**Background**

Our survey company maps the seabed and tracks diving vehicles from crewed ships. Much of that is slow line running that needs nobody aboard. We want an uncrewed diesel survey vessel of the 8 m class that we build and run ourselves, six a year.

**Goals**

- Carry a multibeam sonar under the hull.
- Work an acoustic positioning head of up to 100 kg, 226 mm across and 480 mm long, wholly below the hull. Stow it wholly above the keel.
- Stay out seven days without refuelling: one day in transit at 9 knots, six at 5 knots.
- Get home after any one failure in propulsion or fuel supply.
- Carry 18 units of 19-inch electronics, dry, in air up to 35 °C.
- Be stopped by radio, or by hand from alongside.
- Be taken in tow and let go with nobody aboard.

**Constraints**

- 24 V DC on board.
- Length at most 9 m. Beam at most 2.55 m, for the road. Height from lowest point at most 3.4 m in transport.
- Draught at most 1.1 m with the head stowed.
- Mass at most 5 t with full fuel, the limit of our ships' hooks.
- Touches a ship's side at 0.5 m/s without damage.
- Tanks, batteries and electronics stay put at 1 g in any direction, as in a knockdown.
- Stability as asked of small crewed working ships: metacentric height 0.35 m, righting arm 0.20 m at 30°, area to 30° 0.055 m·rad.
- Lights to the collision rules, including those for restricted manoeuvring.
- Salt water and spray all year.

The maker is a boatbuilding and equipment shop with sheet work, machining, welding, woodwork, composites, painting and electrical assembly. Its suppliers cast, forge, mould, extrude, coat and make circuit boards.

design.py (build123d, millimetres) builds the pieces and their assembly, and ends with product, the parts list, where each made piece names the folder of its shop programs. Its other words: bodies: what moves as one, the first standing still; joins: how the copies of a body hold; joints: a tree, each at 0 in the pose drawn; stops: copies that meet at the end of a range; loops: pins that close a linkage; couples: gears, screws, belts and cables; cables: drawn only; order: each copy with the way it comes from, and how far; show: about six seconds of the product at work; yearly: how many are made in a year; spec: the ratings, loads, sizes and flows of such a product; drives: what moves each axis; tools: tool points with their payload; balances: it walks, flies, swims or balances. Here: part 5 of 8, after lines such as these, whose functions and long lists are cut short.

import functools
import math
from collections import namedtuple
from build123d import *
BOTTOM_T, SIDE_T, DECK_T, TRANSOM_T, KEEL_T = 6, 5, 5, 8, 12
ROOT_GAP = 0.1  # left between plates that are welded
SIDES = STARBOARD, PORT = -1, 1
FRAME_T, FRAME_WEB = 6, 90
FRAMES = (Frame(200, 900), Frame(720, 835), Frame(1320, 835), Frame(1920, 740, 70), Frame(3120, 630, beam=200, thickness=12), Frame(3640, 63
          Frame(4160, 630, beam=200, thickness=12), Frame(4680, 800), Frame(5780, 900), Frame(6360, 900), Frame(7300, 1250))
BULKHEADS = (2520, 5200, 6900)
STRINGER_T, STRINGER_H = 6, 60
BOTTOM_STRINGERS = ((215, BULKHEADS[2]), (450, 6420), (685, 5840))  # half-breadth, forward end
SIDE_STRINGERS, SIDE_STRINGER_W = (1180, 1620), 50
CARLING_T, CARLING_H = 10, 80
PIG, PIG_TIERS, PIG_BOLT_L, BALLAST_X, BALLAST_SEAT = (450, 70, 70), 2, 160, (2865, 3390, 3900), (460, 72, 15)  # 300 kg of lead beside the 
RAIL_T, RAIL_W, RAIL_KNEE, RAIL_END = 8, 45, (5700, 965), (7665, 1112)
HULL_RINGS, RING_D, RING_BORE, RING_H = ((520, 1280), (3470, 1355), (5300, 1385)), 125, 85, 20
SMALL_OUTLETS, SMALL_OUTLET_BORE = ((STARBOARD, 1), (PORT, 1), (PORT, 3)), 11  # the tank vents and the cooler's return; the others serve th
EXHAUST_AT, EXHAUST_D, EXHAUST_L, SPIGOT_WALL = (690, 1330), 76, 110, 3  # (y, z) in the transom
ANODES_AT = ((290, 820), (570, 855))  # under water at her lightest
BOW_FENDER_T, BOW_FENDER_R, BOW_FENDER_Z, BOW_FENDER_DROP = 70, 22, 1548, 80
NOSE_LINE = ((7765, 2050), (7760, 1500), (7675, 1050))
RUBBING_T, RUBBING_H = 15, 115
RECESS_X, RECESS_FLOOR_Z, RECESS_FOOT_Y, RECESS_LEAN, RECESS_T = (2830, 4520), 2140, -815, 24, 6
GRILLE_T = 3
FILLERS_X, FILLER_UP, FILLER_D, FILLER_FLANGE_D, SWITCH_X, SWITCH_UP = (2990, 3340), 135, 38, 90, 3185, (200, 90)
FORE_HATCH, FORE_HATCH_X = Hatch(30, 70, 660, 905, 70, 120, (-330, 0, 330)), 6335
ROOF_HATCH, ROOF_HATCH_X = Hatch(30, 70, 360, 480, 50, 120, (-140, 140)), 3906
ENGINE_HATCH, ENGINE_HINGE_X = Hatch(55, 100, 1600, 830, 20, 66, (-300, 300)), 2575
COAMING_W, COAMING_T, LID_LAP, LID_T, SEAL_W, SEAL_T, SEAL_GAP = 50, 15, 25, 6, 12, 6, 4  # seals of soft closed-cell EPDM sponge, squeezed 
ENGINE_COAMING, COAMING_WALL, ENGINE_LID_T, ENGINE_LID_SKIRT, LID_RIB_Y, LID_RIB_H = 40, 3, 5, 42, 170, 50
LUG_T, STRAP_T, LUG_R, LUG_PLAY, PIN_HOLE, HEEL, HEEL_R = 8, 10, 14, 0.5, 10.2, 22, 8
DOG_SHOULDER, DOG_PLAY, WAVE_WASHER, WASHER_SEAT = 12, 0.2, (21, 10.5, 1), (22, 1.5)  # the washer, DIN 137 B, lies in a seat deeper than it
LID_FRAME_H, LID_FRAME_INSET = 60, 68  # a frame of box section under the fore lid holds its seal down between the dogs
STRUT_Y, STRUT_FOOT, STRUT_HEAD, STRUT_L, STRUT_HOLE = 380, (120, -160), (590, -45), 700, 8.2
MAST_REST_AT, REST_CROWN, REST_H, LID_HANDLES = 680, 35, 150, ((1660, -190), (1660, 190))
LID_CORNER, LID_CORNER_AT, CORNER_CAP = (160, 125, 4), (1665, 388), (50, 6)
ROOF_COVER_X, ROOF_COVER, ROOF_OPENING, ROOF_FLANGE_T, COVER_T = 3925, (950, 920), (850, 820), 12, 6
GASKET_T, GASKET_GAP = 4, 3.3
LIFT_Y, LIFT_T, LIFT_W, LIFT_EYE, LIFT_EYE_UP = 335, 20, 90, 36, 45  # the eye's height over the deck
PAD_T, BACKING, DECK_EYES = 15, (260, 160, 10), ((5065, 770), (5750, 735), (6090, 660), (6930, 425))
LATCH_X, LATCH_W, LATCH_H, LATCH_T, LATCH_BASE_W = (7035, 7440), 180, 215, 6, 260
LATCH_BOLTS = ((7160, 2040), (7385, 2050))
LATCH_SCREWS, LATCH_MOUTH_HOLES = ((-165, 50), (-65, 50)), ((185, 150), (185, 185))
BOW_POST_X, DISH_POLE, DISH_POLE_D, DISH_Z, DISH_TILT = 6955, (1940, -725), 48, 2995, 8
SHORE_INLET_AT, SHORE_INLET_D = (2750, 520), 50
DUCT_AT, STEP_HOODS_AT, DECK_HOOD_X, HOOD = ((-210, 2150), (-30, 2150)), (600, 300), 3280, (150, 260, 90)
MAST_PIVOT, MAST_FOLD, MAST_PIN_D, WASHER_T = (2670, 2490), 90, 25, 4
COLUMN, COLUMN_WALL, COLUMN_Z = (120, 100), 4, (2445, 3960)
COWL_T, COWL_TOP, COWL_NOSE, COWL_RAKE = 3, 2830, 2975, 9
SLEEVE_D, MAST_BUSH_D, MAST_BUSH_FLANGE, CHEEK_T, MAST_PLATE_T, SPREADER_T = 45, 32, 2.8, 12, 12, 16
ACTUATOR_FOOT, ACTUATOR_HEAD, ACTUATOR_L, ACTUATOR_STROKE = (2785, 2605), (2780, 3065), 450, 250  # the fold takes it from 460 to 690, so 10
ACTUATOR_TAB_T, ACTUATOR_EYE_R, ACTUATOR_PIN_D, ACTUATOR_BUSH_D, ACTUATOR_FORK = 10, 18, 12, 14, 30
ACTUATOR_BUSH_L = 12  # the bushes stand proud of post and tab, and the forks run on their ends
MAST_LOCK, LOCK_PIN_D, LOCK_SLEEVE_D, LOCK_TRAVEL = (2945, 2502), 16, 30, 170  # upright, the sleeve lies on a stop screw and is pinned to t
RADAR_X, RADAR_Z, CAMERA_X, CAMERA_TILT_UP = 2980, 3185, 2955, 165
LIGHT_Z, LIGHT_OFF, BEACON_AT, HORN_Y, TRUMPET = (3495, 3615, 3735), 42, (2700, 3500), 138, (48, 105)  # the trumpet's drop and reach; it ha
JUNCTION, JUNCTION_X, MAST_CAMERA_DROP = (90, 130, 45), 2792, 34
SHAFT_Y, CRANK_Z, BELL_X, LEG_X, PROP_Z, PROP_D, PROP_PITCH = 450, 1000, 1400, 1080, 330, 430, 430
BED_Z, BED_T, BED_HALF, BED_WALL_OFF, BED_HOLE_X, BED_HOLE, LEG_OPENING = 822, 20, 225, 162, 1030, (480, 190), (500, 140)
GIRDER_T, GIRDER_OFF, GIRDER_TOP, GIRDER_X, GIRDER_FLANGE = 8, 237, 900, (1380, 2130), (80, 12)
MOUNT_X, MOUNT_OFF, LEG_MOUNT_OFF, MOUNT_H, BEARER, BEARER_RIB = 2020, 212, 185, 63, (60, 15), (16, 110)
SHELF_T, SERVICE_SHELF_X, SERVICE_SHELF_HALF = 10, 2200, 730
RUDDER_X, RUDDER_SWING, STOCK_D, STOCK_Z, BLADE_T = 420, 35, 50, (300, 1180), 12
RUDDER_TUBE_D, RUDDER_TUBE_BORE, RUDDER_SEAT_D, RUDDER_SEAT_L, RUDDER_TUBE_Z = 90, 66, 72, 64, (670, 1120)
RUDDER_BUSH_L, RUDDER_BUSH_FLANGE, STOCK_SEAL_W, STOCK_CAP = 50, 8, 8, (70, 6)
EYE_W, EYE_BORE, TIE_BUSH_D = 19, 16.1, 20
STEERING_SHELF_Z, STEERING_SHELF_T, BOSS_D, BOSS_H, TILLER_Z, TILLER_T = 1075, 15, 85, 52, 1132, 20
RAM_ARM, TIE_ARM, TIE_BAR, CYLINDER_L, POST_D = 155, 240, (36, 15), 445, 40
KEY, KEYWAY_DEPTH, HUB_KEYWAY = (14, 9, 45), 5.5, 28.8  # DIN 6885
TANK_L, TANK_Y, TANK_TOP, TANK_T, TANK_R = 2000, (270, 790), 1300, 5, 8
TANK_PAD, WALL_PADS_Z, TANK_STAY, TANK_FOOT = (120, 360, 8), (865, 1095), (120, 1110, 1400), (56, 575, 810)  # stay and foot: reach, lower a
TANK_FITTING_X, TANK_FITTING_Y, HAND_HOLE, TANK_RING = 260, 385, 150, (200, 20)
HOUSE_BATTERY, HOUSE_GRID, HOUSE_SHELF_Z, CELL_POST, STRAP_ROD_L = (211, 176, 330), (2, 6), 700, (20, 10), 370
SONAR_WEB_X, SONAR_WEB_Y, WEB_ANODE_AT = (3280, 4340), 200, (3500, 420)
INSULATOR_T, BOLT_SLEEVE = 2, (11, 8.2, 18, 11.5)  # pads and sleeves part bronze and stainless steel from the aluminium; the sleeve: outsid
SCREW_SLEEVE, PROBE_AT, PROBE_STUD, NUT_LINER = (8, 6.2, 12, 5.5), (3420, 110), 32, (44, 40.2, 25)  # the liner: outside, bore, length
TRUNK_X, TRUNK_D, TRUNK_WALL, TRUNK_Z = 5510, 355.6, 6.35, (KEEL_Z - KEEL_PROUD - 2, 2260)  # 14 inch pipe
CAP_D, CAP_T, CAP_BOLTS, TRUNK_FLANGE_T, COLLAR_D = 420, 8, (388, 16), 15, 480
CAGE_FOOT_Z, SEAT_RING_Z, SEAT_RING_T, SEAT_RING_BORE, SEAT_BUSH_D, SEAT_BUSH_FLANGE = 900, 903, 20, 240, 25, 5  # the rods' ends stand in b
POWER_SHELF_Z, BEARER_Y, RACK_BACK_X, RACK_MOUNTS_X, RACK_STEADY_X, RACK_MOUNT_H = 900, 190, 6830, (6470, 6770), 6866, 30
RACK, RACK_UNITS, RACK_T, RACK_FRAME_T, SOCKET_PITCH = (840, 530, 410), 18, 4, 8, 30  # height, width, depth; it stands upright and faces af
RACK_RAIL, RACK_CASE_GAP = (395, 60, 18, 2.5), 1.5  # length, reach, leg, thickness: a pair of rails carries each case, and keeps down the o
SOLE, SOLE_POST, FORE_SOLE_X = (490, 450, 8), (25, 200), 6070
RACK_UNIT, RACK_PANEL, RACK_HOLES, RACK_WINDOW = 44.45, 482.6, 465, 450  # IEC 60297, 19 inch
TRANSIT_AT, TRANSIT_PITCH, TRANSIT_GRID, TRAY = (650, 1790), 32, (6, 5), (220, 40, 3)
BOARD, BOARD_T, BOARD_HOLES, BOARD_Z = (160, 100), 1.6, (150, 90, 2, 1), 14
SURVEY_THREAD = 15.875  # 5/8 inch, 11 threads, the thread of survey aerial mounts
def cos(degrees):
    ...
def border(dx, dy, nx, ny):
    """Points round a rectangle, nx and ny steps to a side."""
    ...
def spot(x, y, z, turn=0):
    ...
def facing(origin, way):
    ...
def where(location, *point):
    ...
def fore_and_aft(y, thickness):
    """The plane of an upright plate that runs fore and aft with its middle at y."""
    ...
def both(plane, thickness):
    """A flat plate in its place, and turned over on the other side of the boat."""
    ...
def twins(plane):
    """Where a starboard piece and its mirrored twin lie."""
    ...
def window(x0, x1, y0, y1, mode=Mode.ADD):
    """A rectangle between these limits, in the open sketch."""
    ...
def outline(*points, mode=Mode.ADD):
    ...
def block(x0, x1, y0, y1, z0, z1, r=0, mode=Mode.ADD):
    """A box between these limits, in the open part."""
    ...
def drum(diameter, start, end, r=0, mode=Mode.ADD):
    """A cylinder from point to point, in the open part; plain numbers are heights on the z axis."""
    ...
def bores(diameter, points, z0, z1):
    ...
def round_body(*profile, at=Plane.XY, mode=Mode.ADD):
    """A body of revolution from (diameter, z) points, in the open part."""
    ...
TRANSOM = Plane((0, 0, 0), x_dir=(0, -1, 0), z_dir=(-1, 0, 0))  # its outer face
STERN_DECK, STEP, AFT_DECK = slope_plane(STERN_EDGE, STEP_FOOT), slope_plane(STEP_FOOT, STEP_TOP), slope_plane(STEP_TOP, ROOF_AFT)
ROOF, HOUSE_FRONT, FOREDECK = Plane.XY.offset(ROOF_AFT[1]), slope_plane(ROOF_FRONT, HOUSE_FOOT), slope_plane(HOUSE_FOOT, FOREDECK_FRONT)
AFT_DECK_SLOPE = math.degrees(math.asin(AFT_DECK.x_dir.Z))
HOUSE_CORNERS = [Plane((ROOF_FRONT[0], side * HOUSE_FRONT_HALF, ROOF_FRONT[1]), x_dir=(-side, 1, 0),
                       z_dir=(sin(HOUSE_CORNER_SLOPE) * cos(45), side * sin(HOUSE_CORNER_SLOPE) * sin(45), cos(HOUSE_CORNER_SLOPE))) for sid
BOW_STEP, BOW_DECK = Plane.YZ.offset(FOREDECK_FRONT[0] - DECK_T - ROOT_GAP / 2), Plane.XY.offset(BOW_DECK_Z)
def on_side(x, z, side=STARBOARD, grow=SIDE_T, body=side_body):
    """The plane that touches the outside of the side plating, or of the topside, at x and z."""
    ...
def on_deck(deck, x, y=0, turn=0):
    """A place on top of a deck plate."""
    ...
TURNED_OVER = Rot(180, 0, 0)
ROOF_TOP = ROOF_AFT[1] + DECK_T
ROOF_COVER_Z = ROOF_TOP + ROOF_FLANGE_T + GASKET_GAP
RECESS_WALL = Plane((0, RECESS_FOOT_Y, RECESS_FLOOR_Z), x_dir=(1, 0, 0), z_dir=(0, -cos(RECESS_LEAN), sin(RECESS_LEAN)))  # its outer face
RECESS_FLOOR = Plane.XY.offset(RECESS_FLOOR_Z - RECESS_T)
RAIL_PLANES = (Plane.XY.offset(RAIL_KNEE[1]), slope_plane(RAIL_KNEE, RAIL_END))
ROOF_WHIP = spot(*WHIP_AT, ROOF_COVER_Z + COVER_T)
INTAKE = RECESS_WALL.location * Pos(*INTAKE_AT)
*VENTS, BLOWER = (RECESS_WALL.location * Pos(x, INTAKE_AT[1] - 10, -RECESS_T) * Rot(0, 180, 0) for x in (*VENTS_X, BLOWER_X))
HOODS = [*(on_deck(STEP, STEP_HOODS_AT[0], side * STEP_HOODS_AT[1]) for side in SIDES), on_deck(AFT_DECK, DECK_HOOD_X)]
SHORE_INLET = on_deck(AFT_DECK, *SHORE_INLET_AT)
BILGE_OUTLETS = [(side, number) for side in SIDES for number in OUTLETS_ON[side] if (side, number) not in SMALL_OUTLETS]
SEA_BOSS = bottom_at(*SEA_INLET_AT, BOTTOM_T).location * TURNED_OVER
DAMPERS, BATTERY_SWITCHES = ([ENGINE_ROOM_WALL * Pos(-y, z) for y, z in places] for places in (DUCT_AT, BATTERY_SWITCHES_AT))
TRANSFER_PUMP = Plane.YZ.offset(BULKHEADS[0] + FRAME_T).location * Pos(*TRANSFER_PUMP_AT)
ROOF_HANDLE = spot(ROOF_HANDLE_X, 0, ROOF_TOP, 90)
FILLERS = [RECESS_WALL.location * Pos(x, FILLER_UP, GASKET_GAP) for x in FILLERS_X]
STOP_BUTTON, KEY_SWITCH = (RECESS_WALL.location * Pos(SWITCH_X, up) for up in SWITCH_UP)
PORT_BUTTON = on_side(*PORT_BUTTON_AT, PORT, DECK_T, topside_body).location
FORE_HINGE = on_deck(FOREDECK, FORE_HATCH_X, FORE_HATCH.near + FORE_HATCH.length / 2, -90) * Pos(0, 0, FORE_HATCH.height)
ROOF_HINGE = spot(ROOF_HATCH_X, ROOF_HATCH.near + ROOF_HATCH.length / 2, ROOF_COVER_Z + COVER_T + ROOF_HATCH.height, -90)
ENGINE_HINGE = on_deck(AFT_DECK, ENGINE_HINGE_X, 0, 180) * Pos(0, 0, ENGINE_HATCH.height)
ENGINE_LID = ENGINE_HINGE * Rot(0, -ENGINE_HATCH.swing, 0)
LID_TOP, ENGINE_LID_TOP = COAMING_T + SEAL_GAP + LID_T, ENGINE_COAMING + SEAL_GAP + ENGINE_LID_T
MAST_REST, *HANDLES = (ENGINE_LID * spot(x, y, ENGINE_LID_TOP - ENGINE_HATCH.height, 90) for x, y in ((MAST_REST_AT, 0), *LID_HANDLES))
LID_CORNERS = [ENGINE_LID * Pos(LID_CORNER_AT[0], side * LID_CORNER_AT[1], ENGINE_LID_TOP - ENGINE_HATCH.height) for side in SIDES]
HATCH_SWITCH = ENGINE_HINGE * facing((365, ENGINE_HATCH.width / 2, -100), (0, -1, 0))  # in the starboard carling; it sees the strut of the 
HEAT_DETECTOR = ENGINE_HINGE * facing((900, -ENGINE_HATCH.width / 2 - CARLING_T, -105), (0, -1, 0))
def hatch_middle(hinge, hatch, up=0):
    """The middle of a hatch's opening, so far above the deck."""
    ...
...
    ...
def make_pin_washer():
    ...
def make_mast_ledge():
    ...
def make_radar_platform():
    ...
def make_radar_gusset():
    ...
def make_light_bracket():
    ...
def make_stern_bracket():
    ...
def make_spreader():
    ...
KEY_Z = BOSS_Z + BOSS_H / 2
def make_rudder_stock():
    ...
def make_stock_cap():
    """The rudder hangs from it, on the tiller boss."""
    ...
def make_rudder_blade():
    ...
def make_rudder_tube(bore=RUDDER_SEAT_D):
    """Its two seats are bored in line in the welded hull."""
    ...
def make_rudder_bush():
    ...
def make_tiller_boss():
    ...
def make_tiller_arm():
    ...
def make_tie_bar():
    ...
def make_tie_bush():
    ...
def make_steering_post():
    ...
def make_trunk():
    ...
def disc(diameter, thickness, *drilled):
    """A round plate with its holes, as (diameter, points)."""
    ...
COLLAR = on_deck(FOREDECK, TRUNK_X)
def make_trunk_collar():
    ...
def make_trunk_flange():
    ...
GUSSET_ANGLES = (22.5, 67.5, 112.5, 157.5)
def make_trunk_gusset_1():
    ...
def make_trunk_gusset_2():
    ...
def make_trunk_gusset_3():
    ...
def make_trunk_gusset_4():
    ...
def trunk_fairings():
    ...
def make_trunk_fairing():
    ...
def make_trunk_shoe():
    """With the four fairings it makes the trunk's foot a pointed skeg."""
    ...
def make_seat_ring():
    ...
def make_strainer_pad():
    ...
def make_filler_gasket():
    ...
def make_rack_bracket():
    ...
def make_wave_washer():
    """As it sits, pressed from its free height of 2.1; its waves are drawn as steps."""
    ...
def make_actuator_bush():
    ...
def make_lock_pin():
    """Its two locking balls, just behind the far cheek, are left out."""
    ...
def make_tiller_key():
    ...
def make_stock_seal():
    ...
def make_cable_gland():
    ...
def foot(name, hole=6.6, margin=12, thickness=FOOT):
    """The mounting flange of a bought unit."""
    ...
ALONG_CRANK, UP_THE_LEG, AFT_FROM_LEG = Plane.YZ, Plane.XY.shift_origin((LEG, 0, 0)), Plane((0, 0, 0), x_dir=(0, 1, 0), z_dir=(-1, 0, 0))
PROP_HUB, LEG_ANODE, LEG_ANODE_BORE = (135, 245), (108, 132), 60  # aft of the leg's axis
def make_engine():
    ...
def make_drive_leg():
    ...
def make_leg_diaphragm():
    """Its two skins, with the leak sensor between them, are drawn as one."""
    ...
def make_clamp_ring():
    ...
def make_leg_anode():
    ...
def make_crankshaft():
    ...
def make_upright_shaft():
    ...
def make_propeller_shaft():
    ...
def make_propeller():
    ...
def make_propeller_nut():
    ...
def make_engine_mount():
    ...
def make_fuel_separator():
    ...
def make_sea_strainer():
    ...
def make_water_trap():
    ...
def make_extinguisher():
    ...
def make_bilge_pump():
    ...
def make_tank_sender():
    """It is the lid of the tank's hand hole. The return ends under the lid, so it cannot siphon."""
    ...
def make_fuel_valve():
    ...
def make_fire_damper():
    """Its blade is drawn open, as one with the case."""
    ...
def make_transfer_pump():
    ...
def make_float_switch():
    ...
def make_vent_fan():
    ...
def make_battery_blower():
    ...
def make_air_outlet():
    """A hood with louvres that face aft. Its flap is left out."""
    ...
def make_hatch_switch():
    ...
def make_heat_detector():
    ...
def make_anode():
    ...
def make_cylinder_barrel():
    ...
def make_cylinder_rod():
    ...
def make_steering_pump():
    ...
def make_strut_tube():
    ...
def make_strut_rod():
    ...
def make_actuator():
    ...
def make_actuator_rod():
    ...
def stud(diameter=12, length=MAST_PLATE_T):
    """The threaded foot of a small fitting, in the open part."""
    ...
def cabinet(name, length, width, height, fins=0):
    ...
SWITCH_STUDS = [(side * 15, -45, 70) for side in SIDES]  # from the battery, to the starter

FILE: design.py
def make_battery_switch():
    with BuildPart() as switch:
        add(cabinet("battery switch", 56, 130, 50))
        drum(44, (0, 25, 45), (0, 25, 58), 2)
        block(-5, 5, 5, 45, 55, 72, 2)  # lock-out knob
        for x, y, z in SWITCH_STUDS:
            drum(10, (x, y, 45), (x, y, z))
    return switch.part


def make_motion_sensor():
    return cabinet("motion sensor", 145, 145, 160)


BOX_PORTS = [(x, side) for x in (-62, -38, -14, 14, 38, 62) for side in SIDES]


def make_control_box():
    with BuildPart() as box:
        add(foot("control box"))
        block(-120, 120, -80, 80, 0, 80)
        block(-116, 116, -76, 76, FOOT, 80, mode=Mode.SUBTRACT)
        for x, y in FEET["box lid"]:
            block(x - 8, x + 8, y - 8, y + 8, 0, 80)
        for x, y in border(*BOARD_HOLES):
            drum(7, (x, y, 0), (x, y, BOARD_Z))
        for x, side in BOX_PORTS:
            drum(22, (x, side * 78, 45), (x, side * 98, 45))  # glands
            drum(11, (x, side * 70, 45), (x, side * 98, 45), mode=Mode.SUBTRACT)
        bores(5, FEET["box lid"], 68, 80)
        bores(3, border(*BOARD_HOLES), BOARD_Z - 7, BOARD_Z)
    return box.part


def make_control_box_lid():
    with BuildPart() as lid:
        block(-120, 120, -80, 80, 0, 4)
        bores(5.5, FEET["box lid"], 0, 4)
    return lid.part


def socket_y(name, use):
    uses = RACK_SLOTS[name][3]
    return (uses.index(use) - (len(uses) - 1) / 2) * SOCKET_PITCH


def make_rack_unit(name):
    """A 19 inch case behind its panel."""
    _, units, depth, uses = RACK_SLOTS[name]
    half = units * RACK_UNIT / 2
    with BuildPart() as case:
        block(0.4 - half, half - 0.4, -RACK_PANEL / 2, RACK_PANEL / 2, 0, 3)
        block(1.5 - half, half - 1.5, -220, 220, -depth, 0)
        for side in SIDES:
            block(6 - half, half - 6, side * 205 - 4, side * 205 + 4, 3, 35)  # handles
            block(12 - half, half - 12, side * 205 - 4, side * 205 + 4, 3, 27, mode=Mode.SUBTRACT)
        for use in uses:
            drum(20, (0, socket_y(name, use), 3), (0, socket_y(name, use), 18))
        bores(6.6, rack_screws(units), 0, 3)
    return case.part


def make_rack_mount():
    with BuildPart() as mount:
        drum(40, 0, RACK_MOUNT_H)
        drum(8, -SHELF_T, RACK_MOUNT_H + 20)
    return mount.part


TRANSIT_HOLES = [((i - (TRANSIT_GRID[0] - 1) / 2) * TRANSIT_PITCH, (j - (TRANSIT_GRID[1] - 1) / 2) * TRANSIT_PITCH) for j in range(TRANSIT_GRID[1]) for i in range(TRANSIT_GRID[0])]


def make_cable_transit():
    x, y = (size / 2 - 2 for size in TRANSIT_WINDOW)
    with BuildPart() as transit:
        add(foot("transit", 5.5))
        block(-x, x, -y, y, -30, FOOT)
        bores(22, TRANSIT_HOLES, -30, FOOT)
    return transit.part


# ================================================================ bought units on deck
def make_fuel_filler():
    with BuildPart() as filler:
        add(disc(FILLER_FLANGE_D, FOOT, (SCREW_SLEEVE[0] + 0.5, FEET["filler"])))
        round_body((FILLER_D - 6, -60), (FILLER_D, -60), (FILLER_D, 0), (50, 0), (50, 22), (60, 22), (60, 44), (50, 50), (0, 50), (0, 20), (FILLER_D - 6, 20))
        block(-6, 6, -26, 26, 48, 62, 3)  # grip of the cap
    return filler.part


def make_shore_inlet():
    with BuildPart() as inlet:
        add(disc(96, FOOT, (5.5, FEET["shore inlet"])))
        round_body((0, -65), (SHORE_INLET_D, -65), (SHORE_INLET_D, 14), (64, 14), (64, 32), (56, 38), (0, 38))
    return inlet.part


def make_stop_button():
    with BuildPart() as button:
        round_body((0, -45), (19, -45), (19, -RECESS_T), (22, -RECESS_T), (22, 0), (30, 0), (30, 10), (20, 10), (20, 18), (40, 18), (40, 26), (28, 32), (0, 33))
    return button.part


def make_key_switch():
    with BuildPart() as switch:
        round_body((0, -45), (19, -45), (19, -RECESS_T), (22, -RECESS_T), (22, 0), (30, 0), (30, 10), (24, 14), (0, 14))
        block(-1.5, 1.5, -11, 11, 13, 36)
    return switch.part


def make_cleat():
    with BuildPart() as cleat:
        with BuildSketch(Plane.XY.offset(42)):
            Ellipse(135, 21)
        extrude(amount=18)
        fillet(cleat.edges().filter_by(GeomType.ELLIPSE), 2.5)
        for x, y in FEET["cleat"]:
            round_body((0, 0), (44, 0), (34, 12), (34, 45), (0, 45), at=Plane.XY.shift_origin((x, y, 0)))
        bores(10.5, FEET["cleat"], 0, 11)
        bores(25, FEET["cleat"], 11, 60)
    return cleat.part


def make_tow_latch():
    cheek = LATCH_W / 2 - LATCH_T
    with BuildPart() as latch:
        add(foot("latch", 11, 18, 12))
        block(-190, 60, -cheek, cheek, 0, 180, 5)  # release motor
        for side in SIDES:
            block(50, 188, *sorted((side * cheek, side * (cheek - 8))), 0, 170)
            block(60, 235, *sorted((side * 45, side * 57)), 12, 95, 3)  # jaws
        block(60, 225, -50, 50, 83, 95)
        drum(30, (190, -50, 48), (190, 50, 48))  # tow pin
        for x, y in LATCH_SCREWS:
            drum(16, (x, y, 170), (x, y, LATCH_H - LATCH_T))
        bores(6, LATCH_SCREWS, LATCH_H - 20, LATCH_H)
        for x, z in LATCH_BOLTS:
            drum(24, Vector(x, -cheek, z) - LATCH.position, Vector(x, cheek, z) - LATCH.position)
            drum(13, Vector(x, -cheek, z) - LATCH.position, Vector(x, cheek, z) - LATCH.position, mode=Mode.SUBTRACT)
    return latch.part


def make_mast_rest():
    """The folded column lies on the crown of its roller."""
    base = where(ENGINE_HINGE, MAST_REST_AT, 0, ENGINE_LID_TOP - ENGINE_HATCH.height).Z
    axle = (MAST_PIVOT[1] - COLUMN[0] / 2 - REST_CROWN - base) / cos(AFT_DECK_SLOPE)
    half = [(64, 0), (64, FOOT), (40, FOOT), (40, 40), (95, REST_H), (64, REST_H), (52, axle + REST_CROWN), (52, axle)]
    with BuildPart() as rest:
        with BuildSketch(Plane.XZ):
            outline(*half, *((-x, z) for x, z in half[::-1]))
        extrude(amount=REST_CROWN + 1, both=True)
        drum(2 * REST_CROWN, (-40, 0, axle), (40, 0, axle))
        bores(6.6, FEET["rest"], 0, FOOT)
        bores(14, FEET["rest"], FOOT, REST_H)
    return rest.part


def make_lid_handle():
    with BuildPart() as handle:
        add(foot("rest"))
        block(-42, 42, -7, 7, 0, 45, 5)
        block(-30, 30, -7, 7, FOOT, 33, mode=Mode.SUBTRACT)
    return handle.part


POST_TOP = BOW_POST * Rot(0, math.degrees(math.asin(-FOREDECK.z_dir.X)), 0) * Pos(0, 0, 228)


def make_antenna_post():
    top = BOW_POST.inverse() * POST_TOP
    with BuildPart() as post:
        add(disc(70, FOOT, (5.5, FEET["post"])))
        drum(32, 0, 40, 2)  # swivel
        drum(25, where(top, 0, 0, -215), top.position)
        drum(SURVEY_THREAD, top.position, where(top, 0, 0, 16))
    return post.part


def make_bow_antenna():
    with BuildPart() as antenna:
        round_body((SURVEY_THREAD, 0), (50, 0), (70, 14), (180, 22), (190, 30), (184, 44), (140, 55), (0, 60), (0, 20), (SURVEY_THREAD, 20))
    return antenna.part


def make_satellite_terminal():
    with BuildPart() as terminal:
        with BuildSketch(Plane.XY.rotated((0, DISH_TILT, 0)).offset(-30)):
            RectangleRounded(300, 280, 50)
        with BuildSketch(Plane.XY.rotated((0, DISH_TILT, 0)).offset(-6)):
            RectangleRounded(460, 440, 20)
        with BuildSketch(Plane.XY.rotated((0, DISH_TILT, 0))):
            RectangleRounded(460, 440, 20)
        loft(ruled=True)
        drum(DISH_POLE_D + 24, -100, -20)
        drum(DISH_POLE_D + 0.1, -100, DISH_POLE_TOP - DISH_Z, mode=Mode.SUBTRACT)
        drum(10, (0, 0, -75), (DISH_POLE_D, 0, -75), mode=Mode.SUBTRACT)
    return terminal.part


def make_radar():
    with BuildPart() as dome:
        with BuildSketch(Plane.XZ) as half:
            outline((0, 0), (215, 0), (245, 50), (245, 75), (222, 290), (0, 290))
            fillet([v for v in half.vertices() if v.X > 1 and v.Y > 280], 45)
            fillet([v for v in half.vertices() if v.X > 1 and v.Y < 1], 25)
            window(242, 245, 60, 64, Mode.SUBTRACT)  # the seam between dome and base
        revolve(axis=Axis.Z)
        bores(8, FEET["radar"], 0, 16)
    return dome.part


def make_camera_base():
    with BuildPart() as base:
        add(disc(170, FOOT, (6.6, FEET["camera"])))
        drum(126, 0, 45)
        drum(40.2, 15, 45, mode=Mode.SUBTRACT)
    return base.part


def make_camera_yoke():
    with BuildPart() as yoke:
        drum(40, 15.2, 46)
        drum(132, 45.2, 75, 5)
        block(-45, 45, -88, 88, 62, CAMERA_TILT_UP + 45, 14)
        drum(50, (0, -91, CAMERA_TILT_UP), (0, 91, CAMERA_TILT_UP), 2)  # caps of the tilt bearings
        block(-45, 45, -62.2, 62.2, 76, 300, mode=Mode.SUBTRACT)
        drum(30.2, (0, -78, CAMERA_TILT_UP), (0, 78, CAMERA_TILT_UP), mode=Mode.SUBTRACT)
    return yoke.part


def make_camera_head():
    with BuildPart() as head:
        block(-72, 72, -62, 62, -72, 72, 44)
        drum(30, (0, -77.8, 0), (0, 77.8, 0))
        for d, z in ((46, 16), (26, -28)):  # thermal and daylight windows
            drum(d + 10, (40, 0, z), (76, 0, z))
            drum(d, (68, 0, z), (76, 0, z), mode=Mode.SUBTRACT)
    return head.part


def fitting(*profile, thread=12, length=MAST_PLATE_T):
    """A round fitting that screws into its bracket, from (diameter, z) points."""
    with BuildPart() as body:
        round_body((0, 0), *profile, (0, profile[-1][1]))
        stud(thread, length)
    return body.part


def make_mast_light():
    return fitting((66, 0), (66, 22), (54, 26), (54, 66), (64, 70), (64, 80), (48, 86))


def aimed(feet, *profile):
    """A round fitting on a foot with two screws, from (diameter, z) points."""
    with BuildPart() as body:
        add(foot(feet))
        round_body((0, 0), *profile, (0, profile[-1][1]))
    return body.part


LANTERN = (56, 0), (56, 18), (48, 20), (48, 56), (56, 58), (50, 68)
SIDE_SECTOR = 112.5  # COLREG rule 21


def lantern(feet, start, end):
    """A screen shuts its lens but for the sector between these bearings, counted to port from its x axis."""
    (outer, low), (_, high) = LANTERN[1], LANTERN[4]
    with BuildPart() as body:
        add(aimed(feet, *LANTERN))
        with Locations(spot(0, 0, low, end)):
            add(Solid.make_cylinder(outer / 2 - 1, high - low, angle=360 - end + start))
    return body.part


def make_side_light():
    return lantern("along", -SIDE_SECTOR, 0)


def make_port_side_light():
    return lantern("along", 0, SIDE_SECTOR)


def make_masthead_light():
    return lantern("across", -SIDE_SECTOR, SIDE_SECTOR)


def make_stern_light():
    return lantern("across", SIDE_SECTOR - 180, 180 - SIDE_SECTOR)


def make_beacon():
    return fitting((70, 0), (70, 30), (76, 34), (76, 230), (60, 262), (30, 272))


def make_long_whip():
    return fitting((44, 0), (44, 30), (30, 40), (30, 300), (24, 306), (22, 440), thread=SURVEY_THREAD, length=SPREADER_T)


def make_short_whip():
    return fitting((40, 0), (40, 16), (26, 22), (24, 150), (18, 156), thread=SURVEY_THREAD, length=SPREADER_T)


def make_radio_whip():
    return fitting((50, 0), (50, 20), (36, 26), (34, 280), (26, 288), thread=SURVEY_THREAD, length=SPREADER_T)


def make_weather_station():
    return aimed("along", (40, 0), (40, 14), (25, 18), (25, 232), (104, 236), (110, 244), (110, 370), (100, 374), (100, 384), (120, 388), (120, 494), (108, 502))


def make_mast_antenna():
    return fitting((80, 0), (80, 50), (200, 62), (344, 92), (350, 104), (344, 120), (280, 138), (120, 150), thread=SURVEY_THREAD, length=SPREADER_T)


WHIP_STUD = 23


def make_roof_whip():
    return fitting((28, 0), (28, 30), (15, 36), (15, 350), (10, 356), length=WHIP_STUD)


def make_horn():
    drop, reach = TRUMPET
    with BuildPart() as horn:
        add(aimed("across", (30, 0), (30, 14), (16, 16), (16, drop)))
        round_body((0, -50), (56, -50), (56, -15), (20, -10), (26, reach - 45), (62, reach), (52, reach), (0, reach - 50), at=Plane((0, 0, drop), z_dir=(1, 0, 0)))
    return horn.part


def make_mast_camera():
    with BuildPart() as camera:
        add(aimed("across", (40, 0), (40, MAST_CAMERA_DROP)))
        drum(52, (-50, 0, MAST_CAMERA_DROP), (70, 0, MAST_CAMERA_DROP), 6)
        drum(36, (62, 0, MAST_CAMERA_DROP), (70, 0, MAST_CAMERA_DROP), mode=Mode.SUBTRACT)
    return camera.part


def make_junction_box():
    return cabinet("junction box", *JUNCTION)


# ================================================================ the places of the pieces
HERE = Location()
HATCHES = ((FORE_HINGE, FORE_HATCH), (ROOF_HINGE, ROOF_HATCH))
SEAL_UP, LID_UP = COAMING_T + SEAL_GAP - SEAL_T, COAMING_T + SEAL_GAP
COAMING_MIDDLE = hatch_middle(ENGINE_HINGE, ENGINE_HATCH, ENGINE_COAMING / 2)
NOSE = Plane((NOSE_LINE[0][0], 0, NOSE_LINE[0][1]), x_dir=(NOSE_LINE[1][0] - NOSE_LINE[0][0], 0, NOSE_LINE[1][1] - NOSE_LINE[0][1]),
             z_dir=(NOSE_LINE[0][1] - NOSE_LINE[1][1], 0, NOSE_LINE[1][0] - NOSE_LINE[0][0])).location
STRUT_LUG_Y = [y + way * STRUT_LUG_OFF for y in (STRUT_Y, -STRUT_Y) for way in (-1, 1)]
CYLINDER, CYLINDER_ROD = spot(*CYLINDER_PIN, -90) * Pos(0, 0, EYE_W / 2), spot(*RAM_PIN, 90) * Pos(0, 0, EYE_W / 2)
CAMERA_HEAD = CAMERA * Pos(0, 0, CAMERA_TILT_UP)
DISH = spot(*DISH_POLE, DISH_Z)
ANODES = [*(TRANSOM.location * Pos(side * y, z) for side in SIDES for y, z in ANODES_AT),
          *(Plane((WEB_ANODE_AT[0], side * (SONAR_WEB_Y + GIRDER_T / 2), WEB_ANODE_AT[1]), x_dir=(1, 0, 0), z_dir=(0, side, 0)).location for side in SIDES)]
RACK_MOUNTS = [*(Pos(x, y, POWER_TOP) for x, y in RACK_FEET), *(Pos(x, y, RACK_TOP - RACK_MOUNT_H) for x, y in RACK_STEADIES)]
RACK_RAILS = [spot(RACK_BACK_X - RACK[2] + RACK_RAIL[0] / 2 + 5, side * (RACK[1] / 2 - RACK_T), RACK_BACK.position.Z + (unit - RACK_UNITS / 2) * RACK_UNIT + RACK_CASE_GAP - RACK_RAIL[3], 90 + 90 * side)
              for unit in (*(slot[0] for slot in RACK_SLOTS.values()), RACK_UNITS) for side in SIDES]
LID_FRAME = hatch_middle(FORE_HINGE, FORE_HATCH, LID_UP - LID_FRAME_H / 2)
ON_TANK_FRAMES = [at for station in FRAMES[4:7] for at in both(Plane.YZ.offset(station.x - TANK_PAD[2]), TANK_PAD[2])]


def upright(y, thickness):
    return fore_and_aft(y, thickness).location


def pair(y, thickness):
    """An upright plate on each side of the centre line."""
    return [upright(side * y, thickness) for side in SIDES]


def athwart(x):
    return Plane.YZ.offset(x).location


def level(z):
    return Pos(0, 0, z)


def gussets(number):
    return [TRUNK_AXIS * Rot(0, 0, side * GUSSET_ANGLES[number - 1]) * upright(0, FRAME_T) for side in SIDES]


def copies(piece, places):
    return [at * piece for at in places]


if __name__ == "__main__":
    assembly = Compound(children=[
        # plating
        HERE * make_aft_bottom_starboard(),  # Aft bottom starboard-1
        HERE * make_aft_bottom_port(),  # Aft bottom port-1
        HERE * make_fore_bottom_starboard(),  # Fore bottom starboard-1
        HERE * make_fore_bottom_port(),  # Fore bottom port-1
        HERE * make_aft_side_starboard(),  # Aft side starboard-1
        HERE * make_aft_side_port(),  # Aft side port-1
        HERE * make_fore_side_starboard(),  # Fore side starboard-1
        HERE * make_fore_side_port(),  # Fore side port-1
        HERE * make_aft_topside_starboard(),  # Aft topside starboard-1
        HERE * make_aft_topside_port(),  # Aft topside port-1
        HERE * make_fore_topside_starboard(),  # Fore topside starboard-1
        HERE * make_fore_topside_port(),  # Fore topside port-1
        athwart(0) * make_transom(),  # Transom-1
        STERN_DECK.location * make_stern_deck(),  # Stern deck-1
        STEP.location * make_deck_step(),  # Deck step-1
        AFT_DECK.location * make_aft_deck(),  # Aft deck-1
        ROOF.location * make_roof(),  # Roof-1
        HOUSE_FRONT.location * make_house_front(),  # House front-1
        *copies(make_house_corner(), both(HOUSE_CORNERS[0], DECK_T)),  # House corner
        FOREDECK.location * make_foredeck(),  # Foredeck-1
        BOW_STEP.location * make_bow_step(),  # Bow step-1
        BOW_DECK.location * make_bow_deck(),  # Bow deck-1
        *copies(make_aft_spray_rail(), both(RAIL_PLANES[0], RAIL_T)),  # Aft spray rail
        *copies(make_fore_spray_rail(), both(RAIL_PLANES[1], RAIL_T)),  # Fore spray rail
        *copies(make_hull_ring(), [on_side(x, z, side).location for side in SIDES for x, z in HULL_RINGS]),  # Hull ring
        *copies(make_outlet(), [outlet_plane(*which).location for which in BILGE_OUTLETS]),  # Outlet
        *copies(make_small_outlet(), [outlet_plane(*which).location for which in SMALL_OUTLETS]),  # Small outlet
        *copies(make_hose_spigot(), [facing((-30, side * EXHAUST_AT[0], EXHAUST_AT[1]), (1, 0, 0)) for side in SIDES]),  # Hose spigot
        *copies(make_duct_spigot(), [facing((BULKHEADS[0], *at), (1, 0, 0)) for at in DUCT_AT]),  # Duct spigot
        *copies(make_fuel_spigot(), FUEL_SPIGOTS),  # Fuel spigot
        SEA_BOSS * make_sea_inlet(),  # Sea inlet-1
        *copies(make_anode(), ANODES),  # Anode
        # framing
        upright(0, KEEL_T) * make_keel_bar(),  # Keel bar-1
        upright(0, KEEL_T) * make_stem_bar(),  # Stem bar-1
        *copies(make_inner_stringer(), pair(BOTTOM_STRINGERS[0][0], STRINGER_T)),  # Inner stringer
        *copies(make_middle_stringer(), pair(BOTTOM_STRINGERS[1][0], STRINGER_T)),  # Middle stringer
        *copies(make_outer_stringer(), pair(BOTTOM_STRINGERS[2][0], STRINGER_T)),  # Outer stringer
        *copies(make_lower_side_stringer(), both(Plane.XY.offset(SIDE_STRINGERS[0]), STRINGER_T)),  # Lower side stringer

        *copies(make_upper_side_stringer(), both(Plane.XY.offset(SIDE_STRINGERS[1]), STRINGER_T)),  # Upper side stringer
        athwart(FRAMES[0].x) * make_frame_1(),  # Frame 1-1
        athwart(FRAMES[1].x) * make_frame_2(),  # Frame 2-1
        athwart(FRAMES[2].x) * make_frame_3(),  # Frame 3-1
        athwart(FRAMES[3].x) * make_frame_4(),  # Frame 4-1
        athwart(FRAMES[4].x) * make_frame_5(),  # Frame 5-1
        athwart(FRAMES[5].x) * make_frame_6(),  # Frame 6-1
        athwart(FRAMES[6].x) * make_frame_7(),  # Frame 7-1
        athwart(FRAMES[7].x) * make_frame_8(),  # Frame 8-1
        athwart(FRAMES[8].x) * make_frame_9(),  # Frame 9-1
        athwart(FRAMES[9].x) * make_frame_10(),  # Frame 10-1
        athwart(FRAMES[10].x) * make_frame_11(),  # Frame 11-1
        athwart(FRAMES[4].x) * make_deck_beam_5(),  # Deck beam 5-1
        athwart(FRAMES[5].x) * make_deck_beam_6(),  # Deck beam 6-1
        athwart(FRAMES[6].x) * make_deck_beam_7(),  # Deck beam 7-1
        athwart(FRAMES[7].x) * make_deck_beam_8(),  # Deck beam 8-1
        athwart(BULKHEADS[0]) * make_engine_bulkhead(),  # Engine bulkhead-1
        athwart(BULKHEADS[1]) * make_tank_bulkhead(),  # Tank bulkhead-1
        athwart(BULKHEADS[2]) * make_collision_bulkhead(),  # Collision bulkhead-1
        *copies(make_aft_carling(), pair((ENGINE_HATCH.width + CARLING_T) / 2, CARLING_T)),  # Aft carling
        *copies(make_fore_carling(), pair((FORE_HATCH.length + CARLING_T) / 2, CARLING_T)),  # Fore carling
        *copies(make_mast_girder(), pair(CHEEK_Y + CHEEK_T / 2, CARLING_T)),  # Mast girder
        *copies(make_inner_girder(), pair(SHAFT_Y - GIRDER_OFF, GIRDER_T)),  # Inner girder
        *copies(make_outer_girder(), pair(SHAFT_Y + GIRDER_OFF, GIRDER_T)),  # Outer girder
        *copies(make_girder_flange(), [Pos(0, side * (SHAFT_Y + off), GIRDER_TOP) for off in (-MOUNT_OFF, MOUNT_OFF) for side in SIDES]),  # Girder flange
        *copies(make_inner_bed_wall(), pair(SHAFT_Y - BED_WALL_OFF, GIRDER_T)),  # Inner bed wall
        *copies(make_outer_bed_wall(), pair(SHAFT_Y + BED_WALL_OFF, GIRDER_T)),  # Outer bed wall
        *copies(make_drive_bed(), BEDS),  # Drive bed
        level(STEERING_SHELF_Z) * make_steering_shelf(),  # Steering shelf-1
        level(BED_Z) * make_service_shelf(),  # Service shelf-1
        level(HOUSE_SHELF_Z) * make_battery_shelf(),  # Battery shelf-1
        level(POWER_SHELF_Z) * make_power_shelf(),  # Power shelf-1
        level(FRAMES[5].floor) * make_sensor_seat(),  # Sensor seat-1
        *copies(make_pump_seat(), PUMP_SEATS),  # Pump seat
        *copies(make_ballast_seat(), BALLAST_SEATS),  # Ballast seat
        *copies(make_ballast_pig(), [at * level(BALLAST_SEAT[2] + tier * PIG[2]) for tier in range(PIG_TIERS) for at in BALLAST_SEATS]),  # Ballast pig
        *copies(make_rack_bearer(), both(Plane.XY.offset(POWER_SHELF_Z), SHELF_T)),  # Rack bearer
        level(RACK_TOP - RACK_MOUNT_H - SHELF_T) * make_rack_bracket(),  # Rack bracket-1
        *copies(make_sole_post(), seated([MOTION_SENSOR], FEET["sole"], 0) + seated([DISTRIBUTION], FEET["distribution"], -SOLE_POST[1])),  # Sole post
        *copies(make_sole(), SOLES),  # Sole
        *copies(make_cable_tray(), [Pos(BULKHEADS[0] + FRAME_T + ROOT_GAP, side * TRANSIT_AT[0], TRAY_Z) for side in SIDES]),  # Cable tray
        *copies(make_lifting_lug(), [at * athwart(-LIFT_T / 2) for at in LIFT_EYES]),  # Lifting lug
        # fuel tanks
        *copies(make_tank_bottom(), TANKS),  # Tank bottom
        *copies(make_tank_top(), TANKS),  # Tank top
        *copies(make_tank_end(), [at * athwart(x) for at in TANKS for x in (-TANK_L / 2 - TANK_T, TANK_L / 2)]),  # Tank end
        *copies(make_tank_baffle(), [at * athwart(x - TANK_T / 2) for at in TANKS for x in BAFFLES_X]),  # Tank baffle
        *copies(make_tank_pad(), [at * on_tank for at in TANKS for on_tank in tank_pads()]),  # Tank pad
        *copies(make_tank_stay(), ON_TANK_FRAMES),  # Tank stay
        *copies(make_tank_foot(), ON_TANK_FRAMES),  # Tank foot
        *copies(make_filler_spigot(), FILLER_SPIGOTS),  # Filler spigot
        *copies(make_tank_ring(), TANK_RINGS),  # Tank ring
        *copies(make_tank_gasket(), [at * level(TANK_RING[1]) for at in TANK_RINGS]),  # Tank gasket
        *copies(make_tank_sender(), SENDERS),  # Tank sender
        *copies(make_fuel_valve(), FUEL_VALVES),  # Fuel valve
        TRANSFER_PUMP * make_transfer_pump(),  # Transfer pump-1
        # recess
        RECESS_FLOOR.location * make_recess_floor(),  # Recess floor-1
        RECESS_FLOOR.offset(RECESS_T).location * make_recess_grating(),  # Recess grating-1
        RECESS_WALL.offset(-RECESS_T).location * make_recess_wall(),  # Recess wall-1
        athwart(RECESS_X[0] - RECESS_T) * make_recess_aft_end(),  # Recess aft end-1
        athwart(RECESS_X[1]) * make_recess_fore_end(),  # Recess fore end-1
        INTAKE * make_intake_grille(),  # Intake grille-1
        INTAKE * level(GRILLE_T) * make_intake_frame(),  # Intake frame-1
        *copies(make_vent_fan(), VENTS),  # Vent fan
        BLOWER * make_battery_blower(),  # Battery blower-1
        *copies(make_fuel_filler(), FILLERS),  # Fuel filler
        *copies(make_filler_gasket(), [at * level(-GASKET_GAP) for at in FILLERS]),  # Filler gasket
        *copies(make_stop_button(), [STOP_BUTTON, PORT_BUTTON]),  # Stop button
        KEY_SWITCH * make_key_switch(),  # Key switch-1
        # fender
        twins(fender_plane(0)[0])[0] * make_aft_fender_starboard(),  # Aft fender starboard-1
        twins(fender_plane(0)[0])[1] * make_aft_fender_port(),  # Aft fender port-1
        twins(fender_plane(1)[0])[0] * make_mid_fender_starboard(),  # Mid fender starboard-1
        twins(fender_plane(1)[0])[1] * make_mid_fender_port(),  # Mid fender port-1
        twins(fender_plane(2)[0])[0] * make_fore_fender_starboard(),  # Fore fender starboard-1
        twins(fender_plane(2)[0])[1] * make_fore_fender_port(),  # Fore fender port-1
        twins(bow_fender_plane())[0] * make_bow_fender_starboard(),  # Bow fender starboard-1
        twins(bow_fender_plane())[1] * make_bow_fender_port(),  # Bow fender port-1
        *copies(make_rubbing_strip(), both(bow_fender_plane().offset(BOW_FENDER_T), RUBBING_T)),  # Rubbing strip
        NOSE * Pos(195, 0, 0) * make_nose_pad(),  # Nose pad-1
        # hatches
        hatch_middle(FORE_HINGE, FORE_HATCH) * make_fore_coaming(),  # Fore coaming-1
        hatch_middle(FORE_HINGE, FORE_HATCH, SEAL_UP) * make_fore_seal(),  # Fore seal-1
        hatch_middle(FORE_HINGE, FORE_HATCH, LID_UP) * make_fore_lid(),  # Fore lid-1
        *copies(make_long_lid_bar(), [LID_FRAME * Rot(0, 0, turn) * Pos(0, (FORE_HATCH.length + ENGINE_COAMING) / 2 - LID_FRAME_INSET) for turn in (90, 270)]),  # Long lid bar
        *copies(make_short_lid_bar(), [LID_FRAME * Rot(0, 0, turn) * Pos(0, (FORE_HATCH.width + ENGINE_COAMING) / 2 - LID_FRAME_INSET) for turn in (0, 180)]),  # Short lid bar
        hatch_middle(ROOF_HINGE, ROOF_HATCH) * make_roof_coaming(),  # Roof coaming-1
        hatch_middle(ROOF_HINGE, ROOF_HATCH, SEAL_UP) * make_roof_seal(),  # Roof seal-1
        hatch_middle(ROOF_HINGE, ROOF_HATCH, LID_UP) * make_roof_lid(),  # Roof lid-1
        *copies(make_hinge_lug(), [at for hinge, hatch in HATCHES for at in fixed_lugs(hinge, hatch)]),  # Hinge lug
        *copies(make_hinge_strap(), [on_pin(hinge, y, STRAP_T) for hinge, hatch in HATCHES for y in hatch.lugs]),  # Hinge strap
        *copies(make_long_coaming(), [COAMING_MIDDLE * Rot(0, 0, turn) * Pos(0, (ENGINE_HATCH.width + ENGINE_COAMING) / 2) for turn in (0, 180)]),  # Long coaming
        *copies(make_short_coaming(), [COAMING_MIDDLE * Rot(0, 0, turn) * Pos(0, (ENGINE_HATCH.length + ENGINE_COAMING) / 2) for turn in (90, 270)]),  # Short coaming
        ENGINE_LID * make_engine_lid(),  # Engine lid-1
        hatch_middle(ENGINE_LID, ENGINE_HATCH, ENGINE_COAMING + SEAL_GAP - SEAL_T) * make_engine_seal(),  # Engine seal-1
        *copies(make_lid_rib(), [on_pin(ENGINE_LID, side * LID_RIB_Y, ENGINE_LID_T) for side in SIDES]),  # Lid rib
        *copies(make_engine_hinge_lug(), fixed_lugs(ENGINE_HINGE, ENGINE_HATCH)),  # Engine hinge lug
        *copies(make_engine_hinge_strap(), [on_pin(ENGINE_LID, y, STRAP_T) for y in ENGINE_HATCH.lugs]),  # Engine hinge strap
        *copies(make_strut_foot_lug(), [Pos(STRUT_FEET[0].X, 0, STRUT_FEET[0].Z) * Rot(0, -90, 0) * upright(-y, LUG_T) for y in STRUT_LUG_Y]),  # Strut foot lug
        *copies(make_strut_head_lug(), [ENGINE_LID * Pos(STRUT_HEAD[0], 0, STRUT_HEAD[1]) * Rot(0, 180, 0) * upright(y, LUG_T) for y in STRUT_LUG_Y]),  # Strut head lug
        *copies(make_strut_tube(), STRUT_TUBES),  # Strut tube
        *copies(make_strut_rod(), STRUT_RODS),  # Strut rod
        MAST_REST * make_mast_rest(),  # Mast rest-1
        *copies(make_lid_handle(), [*HANDLES, ROOF_HANDLE]),  # Lid handle
        *copies(make_lid_corner(), LID_CORNERS),  # Lid corner
        *copies(make_corner_cap(), [at * level(LID_CORNER[2]) for at in LID_CORNERS]),  # Corner cap
        HATCH_SWITCH * make_hatch_switch(),  # Hatch switch-1
        *copies(make_dog_boss(), DOGS),  # Dog boss
        *copies(make_engine_dog_boss(), ENGINE_DOGS),  # Engine dog boss
        *copies(make_dog(), DOG_LEVERS),  # Dog
        *copies(make_wave_washer(), [at * level(-WASHER_SEAT[1]) for at in DOG_LEVERS]),  # Wave washer
        Pos(ROOF_COVER_X, 0, ROOF_TOP) * make_roof_flange(),  # Roof flange-1
        Pos(ROOF_COVER_X, 0, ROOF_TOP + ROOF_FLANGE_T) * make_roof_gasket(),  # Roof gasket-1
        Pos(ROOF_COVER_X, 0, ROOF_COVER_Z) * make_roof_cover(),  # Roof cover-1
        *copies(make_lug_boot(), [Pos(LIFT_X[1], side * LIFT_Y, ROOF_COVER_Z + COVER_T) for side in SIDES]),  # Lug boot
        ROOF_WHIP * make_roof_whip(),  # Roof whip-1
        # deck fittings
        *copies(make_cleat_pad(), CLEAT_PADS),  # Cleat pad
        *copies(make_cleat_backing(), [at * level(-DECK_T - BACKING[2]) for at in CLEAT_PADS[:2]]),  # Cleat backing
        *copies(make_cleat(), [at * level(PAD_T) for at in CLEAT_PADS]),  # Cleat
        *copies(make_deck_eye(), [on_deck(FOREDECK, x, side * y) * upright(0, LUG_T) for side in SIDES for x, y in DECK_EYES]),  # Deck eye
        LATCH * level(-PAD_T) * make_latch_pad(),  # Latch pad-1
        LATCH * make_tow_latch(),  # Tow latch-1
        LATCH * make_latch_cover(),  # Latch cover-1
        BOW_POST * make_antenna_post(),  # Antenna post-1
        POST_TOP * make_bow_antenna(),  # Bow antenna-1
        on_deck(AFT_DECK, *DISH_POLE) * make_dish_pad(),  # Dish pad-1
        Pos(*DISH_POLE, DISH_POLE_FOOT) * make_dish_pole(),  # Dish pole-1
        DISH * make_satellite_terminal(),  # Satellite terminal-1
        *copies(make_cable_gland(), [*DECK_GLANDS, BOW_GLAND, FORK_GLAND]),  # Cable gland
        *copies(make_air_outlet(), HOODS),  # Air outlet
        SHORE_INLET * make_shore_inlet(),  # Shore inlet-1
        # mast
        *copies(make_mast_cheek(), pair(CHEEK_Y + CHEEK_T / 2, CHEEK_T)),  # Mast cheek
        MAST_STEP * make_mast_step(),  # Mast step-1
        upright(0, ACTUATOR_TAB_T) * make_actuator_post(),  # Actuator post-1
        *copies(make_actuator_bush(), [facing((x, -ACTUATOR_BUSH_L / 2, z), (0, 1, 0)) for x, z in (ACTUATOR_FOOT, ACTUATOR_HEAD)]),  # Actuator bush
        facing((MAST_LOCK[0], -SLEEVE_L / 2, MAST_LOCK[1]), (0, 1, 0)) * make_lock_sleeve(),  # Lock sleeve-1
        LOCK_PIN * make_lock_pin(),  # Lock pin-1
        *copies(make_column_half(), [spot(MAST_PIVOT[0], 0, 0, turn) for turn in (180, 0)]),  # Column half
        HERE * make_mast_cowl(),  # Mast cowl-1
        facing((MAST_PIVOT[0], -SLEEVE_L / 2, MAST_PIVOT[1]), (0, 1, 0)) * make_mast_sleeve(),  # Mast sleeve-1
        *copies(make_mast_bush(), [facing((MAST_PIVOT[0], side * (SLEEVE_L / 2 + MAST_BUSH_FLANGE), MAST_PIVOT[1]), (0, -side, 0)) for side in SIDES]),  # Mast bush
        facing((MAST_PIVOT[0], -CHEEK_Y - CHEEK_T, MAST_PIVOT[1]), (0, 1, 0)) * make_mast_pin(),  # Mast pin-1
        facing((MAST_PIVOT[0], MAST_PIN_L - CHEEK_Y - CHEEK_T, MAST_PIVOT[1]), (0, 1, 0)) * make_pin_washer(),  # Pin washer-1
        level(COWL_TOP) * make_mast_ledge(),  # Mast ledge-1
        upright(0, ACTUATOR_TAB_T) * make_actuator_tab(),  # Actuator tab-1
        level(RADAR_Z - MAST_PLATE_T) * make_radar_platform(),  # Radar platform-1
        *copies(make_radar_gusset(), pair(36, LUG_T)),  # Radar gusset
        *copies(make_light_bracket(), [at * level(-MAST_PLATE_T) for at in (*MAST_LIGHTS, BEACON)]),  # Light bracket
        *copies(make_stern_bracket(), [at * level(-MAST_PLATE_T) for at in (STERN_LIGHT, MASTHEAD_LIGHT)]),  # Stern bracket
        level(COLUMN_Z[1]) * make_spreader(),  # Spreader-1
        ACTUATOR * make_actuator(),  # Actuator-1
        ACTUATOR_ROD * make_actuator_rod(),  # Actuator rod-1
        RADAR * make_radar(),  # Radar-1
        CAMERA * make_camera_base(),  # Camera base-1
        CAMERA * make_camera_yoke(),  # Camera yoke-1
        CAMERA_HEAD * make_camera_head(),  # Camera head-1
        *copies(make_mast_light(), MAST_LIGHTS),  # Mast light
        SIDE_LIGHTS[0] * make_side_light(),  # Side light-1
        SIDE_LIGHTS[1] * make_port_side_light(),  # Port side light-1
        MASTHEAD_LIGHT * make_masthead_light(),  # Masthead light-1
        STERN_LIGHT * make_stern_light(),  # Stern light-1
        BEACON * make_beacon(),  # Beacon-1
        HORN * make_horn(),  # Horn-1
        LONG_WHIP * make_long_whip(),  # Long whip-1
        SHORT_WHIPS[0] * make_short_whip(),  # Short whip-1
        SHORT_WHIPS[1] * make_radio_whip(),  # Radio whip-1
        WEATHER * make_weather_station(),  # Weather station-1
        RADIO_DISC * make_mast_antenna(),  # Mast antenna-1
        *copies(make_mast_camera(), MAST_CAMERAS),  # Mast camera
        JUNCTION_BOX * make_junction_box(),  # Junction box-1
        # propulsion
        *copies(make_engine_mount(), MOUNTS),  # Engine mount
        *copies(make_leg_diaphragm(), [at * level(BED_T) for at in BEDS]),  # Leg diaphragm
        *copies(make_clamp_ring(), [at * level(BED_T + GASKET_GAP) for at in BEDS]),  # Clamp ring
        *copies(make_leg_anode(), PROPELLERS),  # Leg anode
        *copies(make_engine(), ENGINES),  # Engine
        *copies(make_drive_leg(), ENGINES),  # Drive leg
        *copies(make_crankshaft(), ENGINES),  # Crankshaft
        *copies(make_upright_shaft(), ENGINES),  # Upright shaft
        *copies(make_propeller_shaft(), PROPELLERS),  # Propeller shaft
        *copies(make_propeller(), PROPELLERS),  # Propeller
        *copies(make_propeller_nut(), [at * AFT_FROM_LEG.offset(PROP_HUB[1]).location for at in PROPELLERS]),  # Propeller nut
        *copies(make_fuel_separator(), SEPARATORS),  # Fuel separator
        *copies(make_sea_strainer(), STRAINERS),  # Sea strainer
        *copies(make_strainer_pad(), [at * level(-INSULATOR_T) for at in STRAINERS]),  # Strainer pad
        *copies(make_water_trap(), WATER_TRAPS),  # Water trap
        EXTINGUISHER * make_extinguisher(),  # Extinguisher-1
        HEAT_DETECTOR * make_heat_detector(),  # Heat detector-1

        *copies(make_fire_damper(), DAMPERS),  # Fire damper
        *copies(make_bilge_pump(), PUMPS),  # Bilge pump
        *copies(make_float_switch(), FLOATS),  # Float switch
        # steering
        *copies(make_rudder_tube(), [at * level(RUDDER_TUBE_Z[0]) for at in RUDDERS]),  # Rudder tube
        *copies(make_stock_seal(), [at * end for at in RUDDERS for end in (level(RUDDER_TUBE_Z[0] + RUDDER_SEAT_L) * TURNED_OVER, level(RUDDER_TUBE_Z[1] - RUDDER_SEAT_L + STOCK_SEAL_W) * TURNED_OVER)]),  # Stock seal
        *copies(make_rudder_bush(), [at * end for at in RUDDERS for end in (level(RUDDER_TUBE_Z[0] - RUDDER_BUSH_FLANGE), level(BOSS_Z) * TURNED_OVER)]),  # Rudder bush
        *copies(make_rudder_stock(), RUDDERS),  # Rudder stock
        *copies(make_rudder_blade(), [at * upright(0, BLADE_T) for at in RUDDERS]),  # Rudder blade
        *copies(make_tiller_key(), [at * Pos(STOCK_D / 2 - KEYWAY_DEPTH, 0, KEY_Z) for at in RUDDERS]),  # Tiller key
        *copies(make_tiller_boss(), [at * level(BOSS_Z) for at in RUDDERS]),  # Tiller boss
        *copies(make_tiller_arm(), [at * level(TILLER_Z) for at in RUDDERS]),  # Tiller arm
        *copies(make_stock_cap(), [at * level(STOCK_Z[1]) for at in RUDDERS]),  # Stock cap
        Pos(RUDDER_X + TIE_ARM, 0, TILLER_TOP) * make_tie_bar(),  # Tie bar-1
        *copies(make_tie_bush(), map(Pos, TIE_PINS)),  # Tie bush
        *copies(make_steering_post(), POSTS),  # Steering post
        CYLINDER * make_cylinder_barrel(),  # Cylinder barrel-1
        CYLINDER_ROD * make_cylinder_rod(),  # Cylinder rod-1
        STEERING_PUMP * make_steering_pump(),  # Steering pump-1
        # trunk and ram
        TRUNK_AXIS * make_trunk(),  # Trunk-1
        COLLAR * make_trunk_collar(),  # Trunk collar-1
        TRUNK_AXIS * level(TRUNK_Z[1] - TRUNK_FLANGE_T) * make_trunk_flange(),  # Trunk flange-1
        *copies(make_trunk_gusset_1(), gussets(1)),  # Trunk gusset 1
        *copies(make_trunk_gusset_2(), gussets(2)),  # Trunk gusset 2
        *copies(make_trunk_gusset_3(), gussets(3)),  # Trunk gusset 3
        *copies(make_trunk_gusset_4(), gussets(4)),  # Trunk gusset 4
        *copies(make_trunk_fairing(), trunk_fairings()),  # Trunk fairing
        TRUNK_AXIS * level(TRUNK_Z[0] - BOTTOM_T) * make_trunk_shoe(),  # Trunk shoe-1
        TRUNK_AXIS * level(SEAT_RING_Z) * make_seat_ring(),  # Seat ring-1
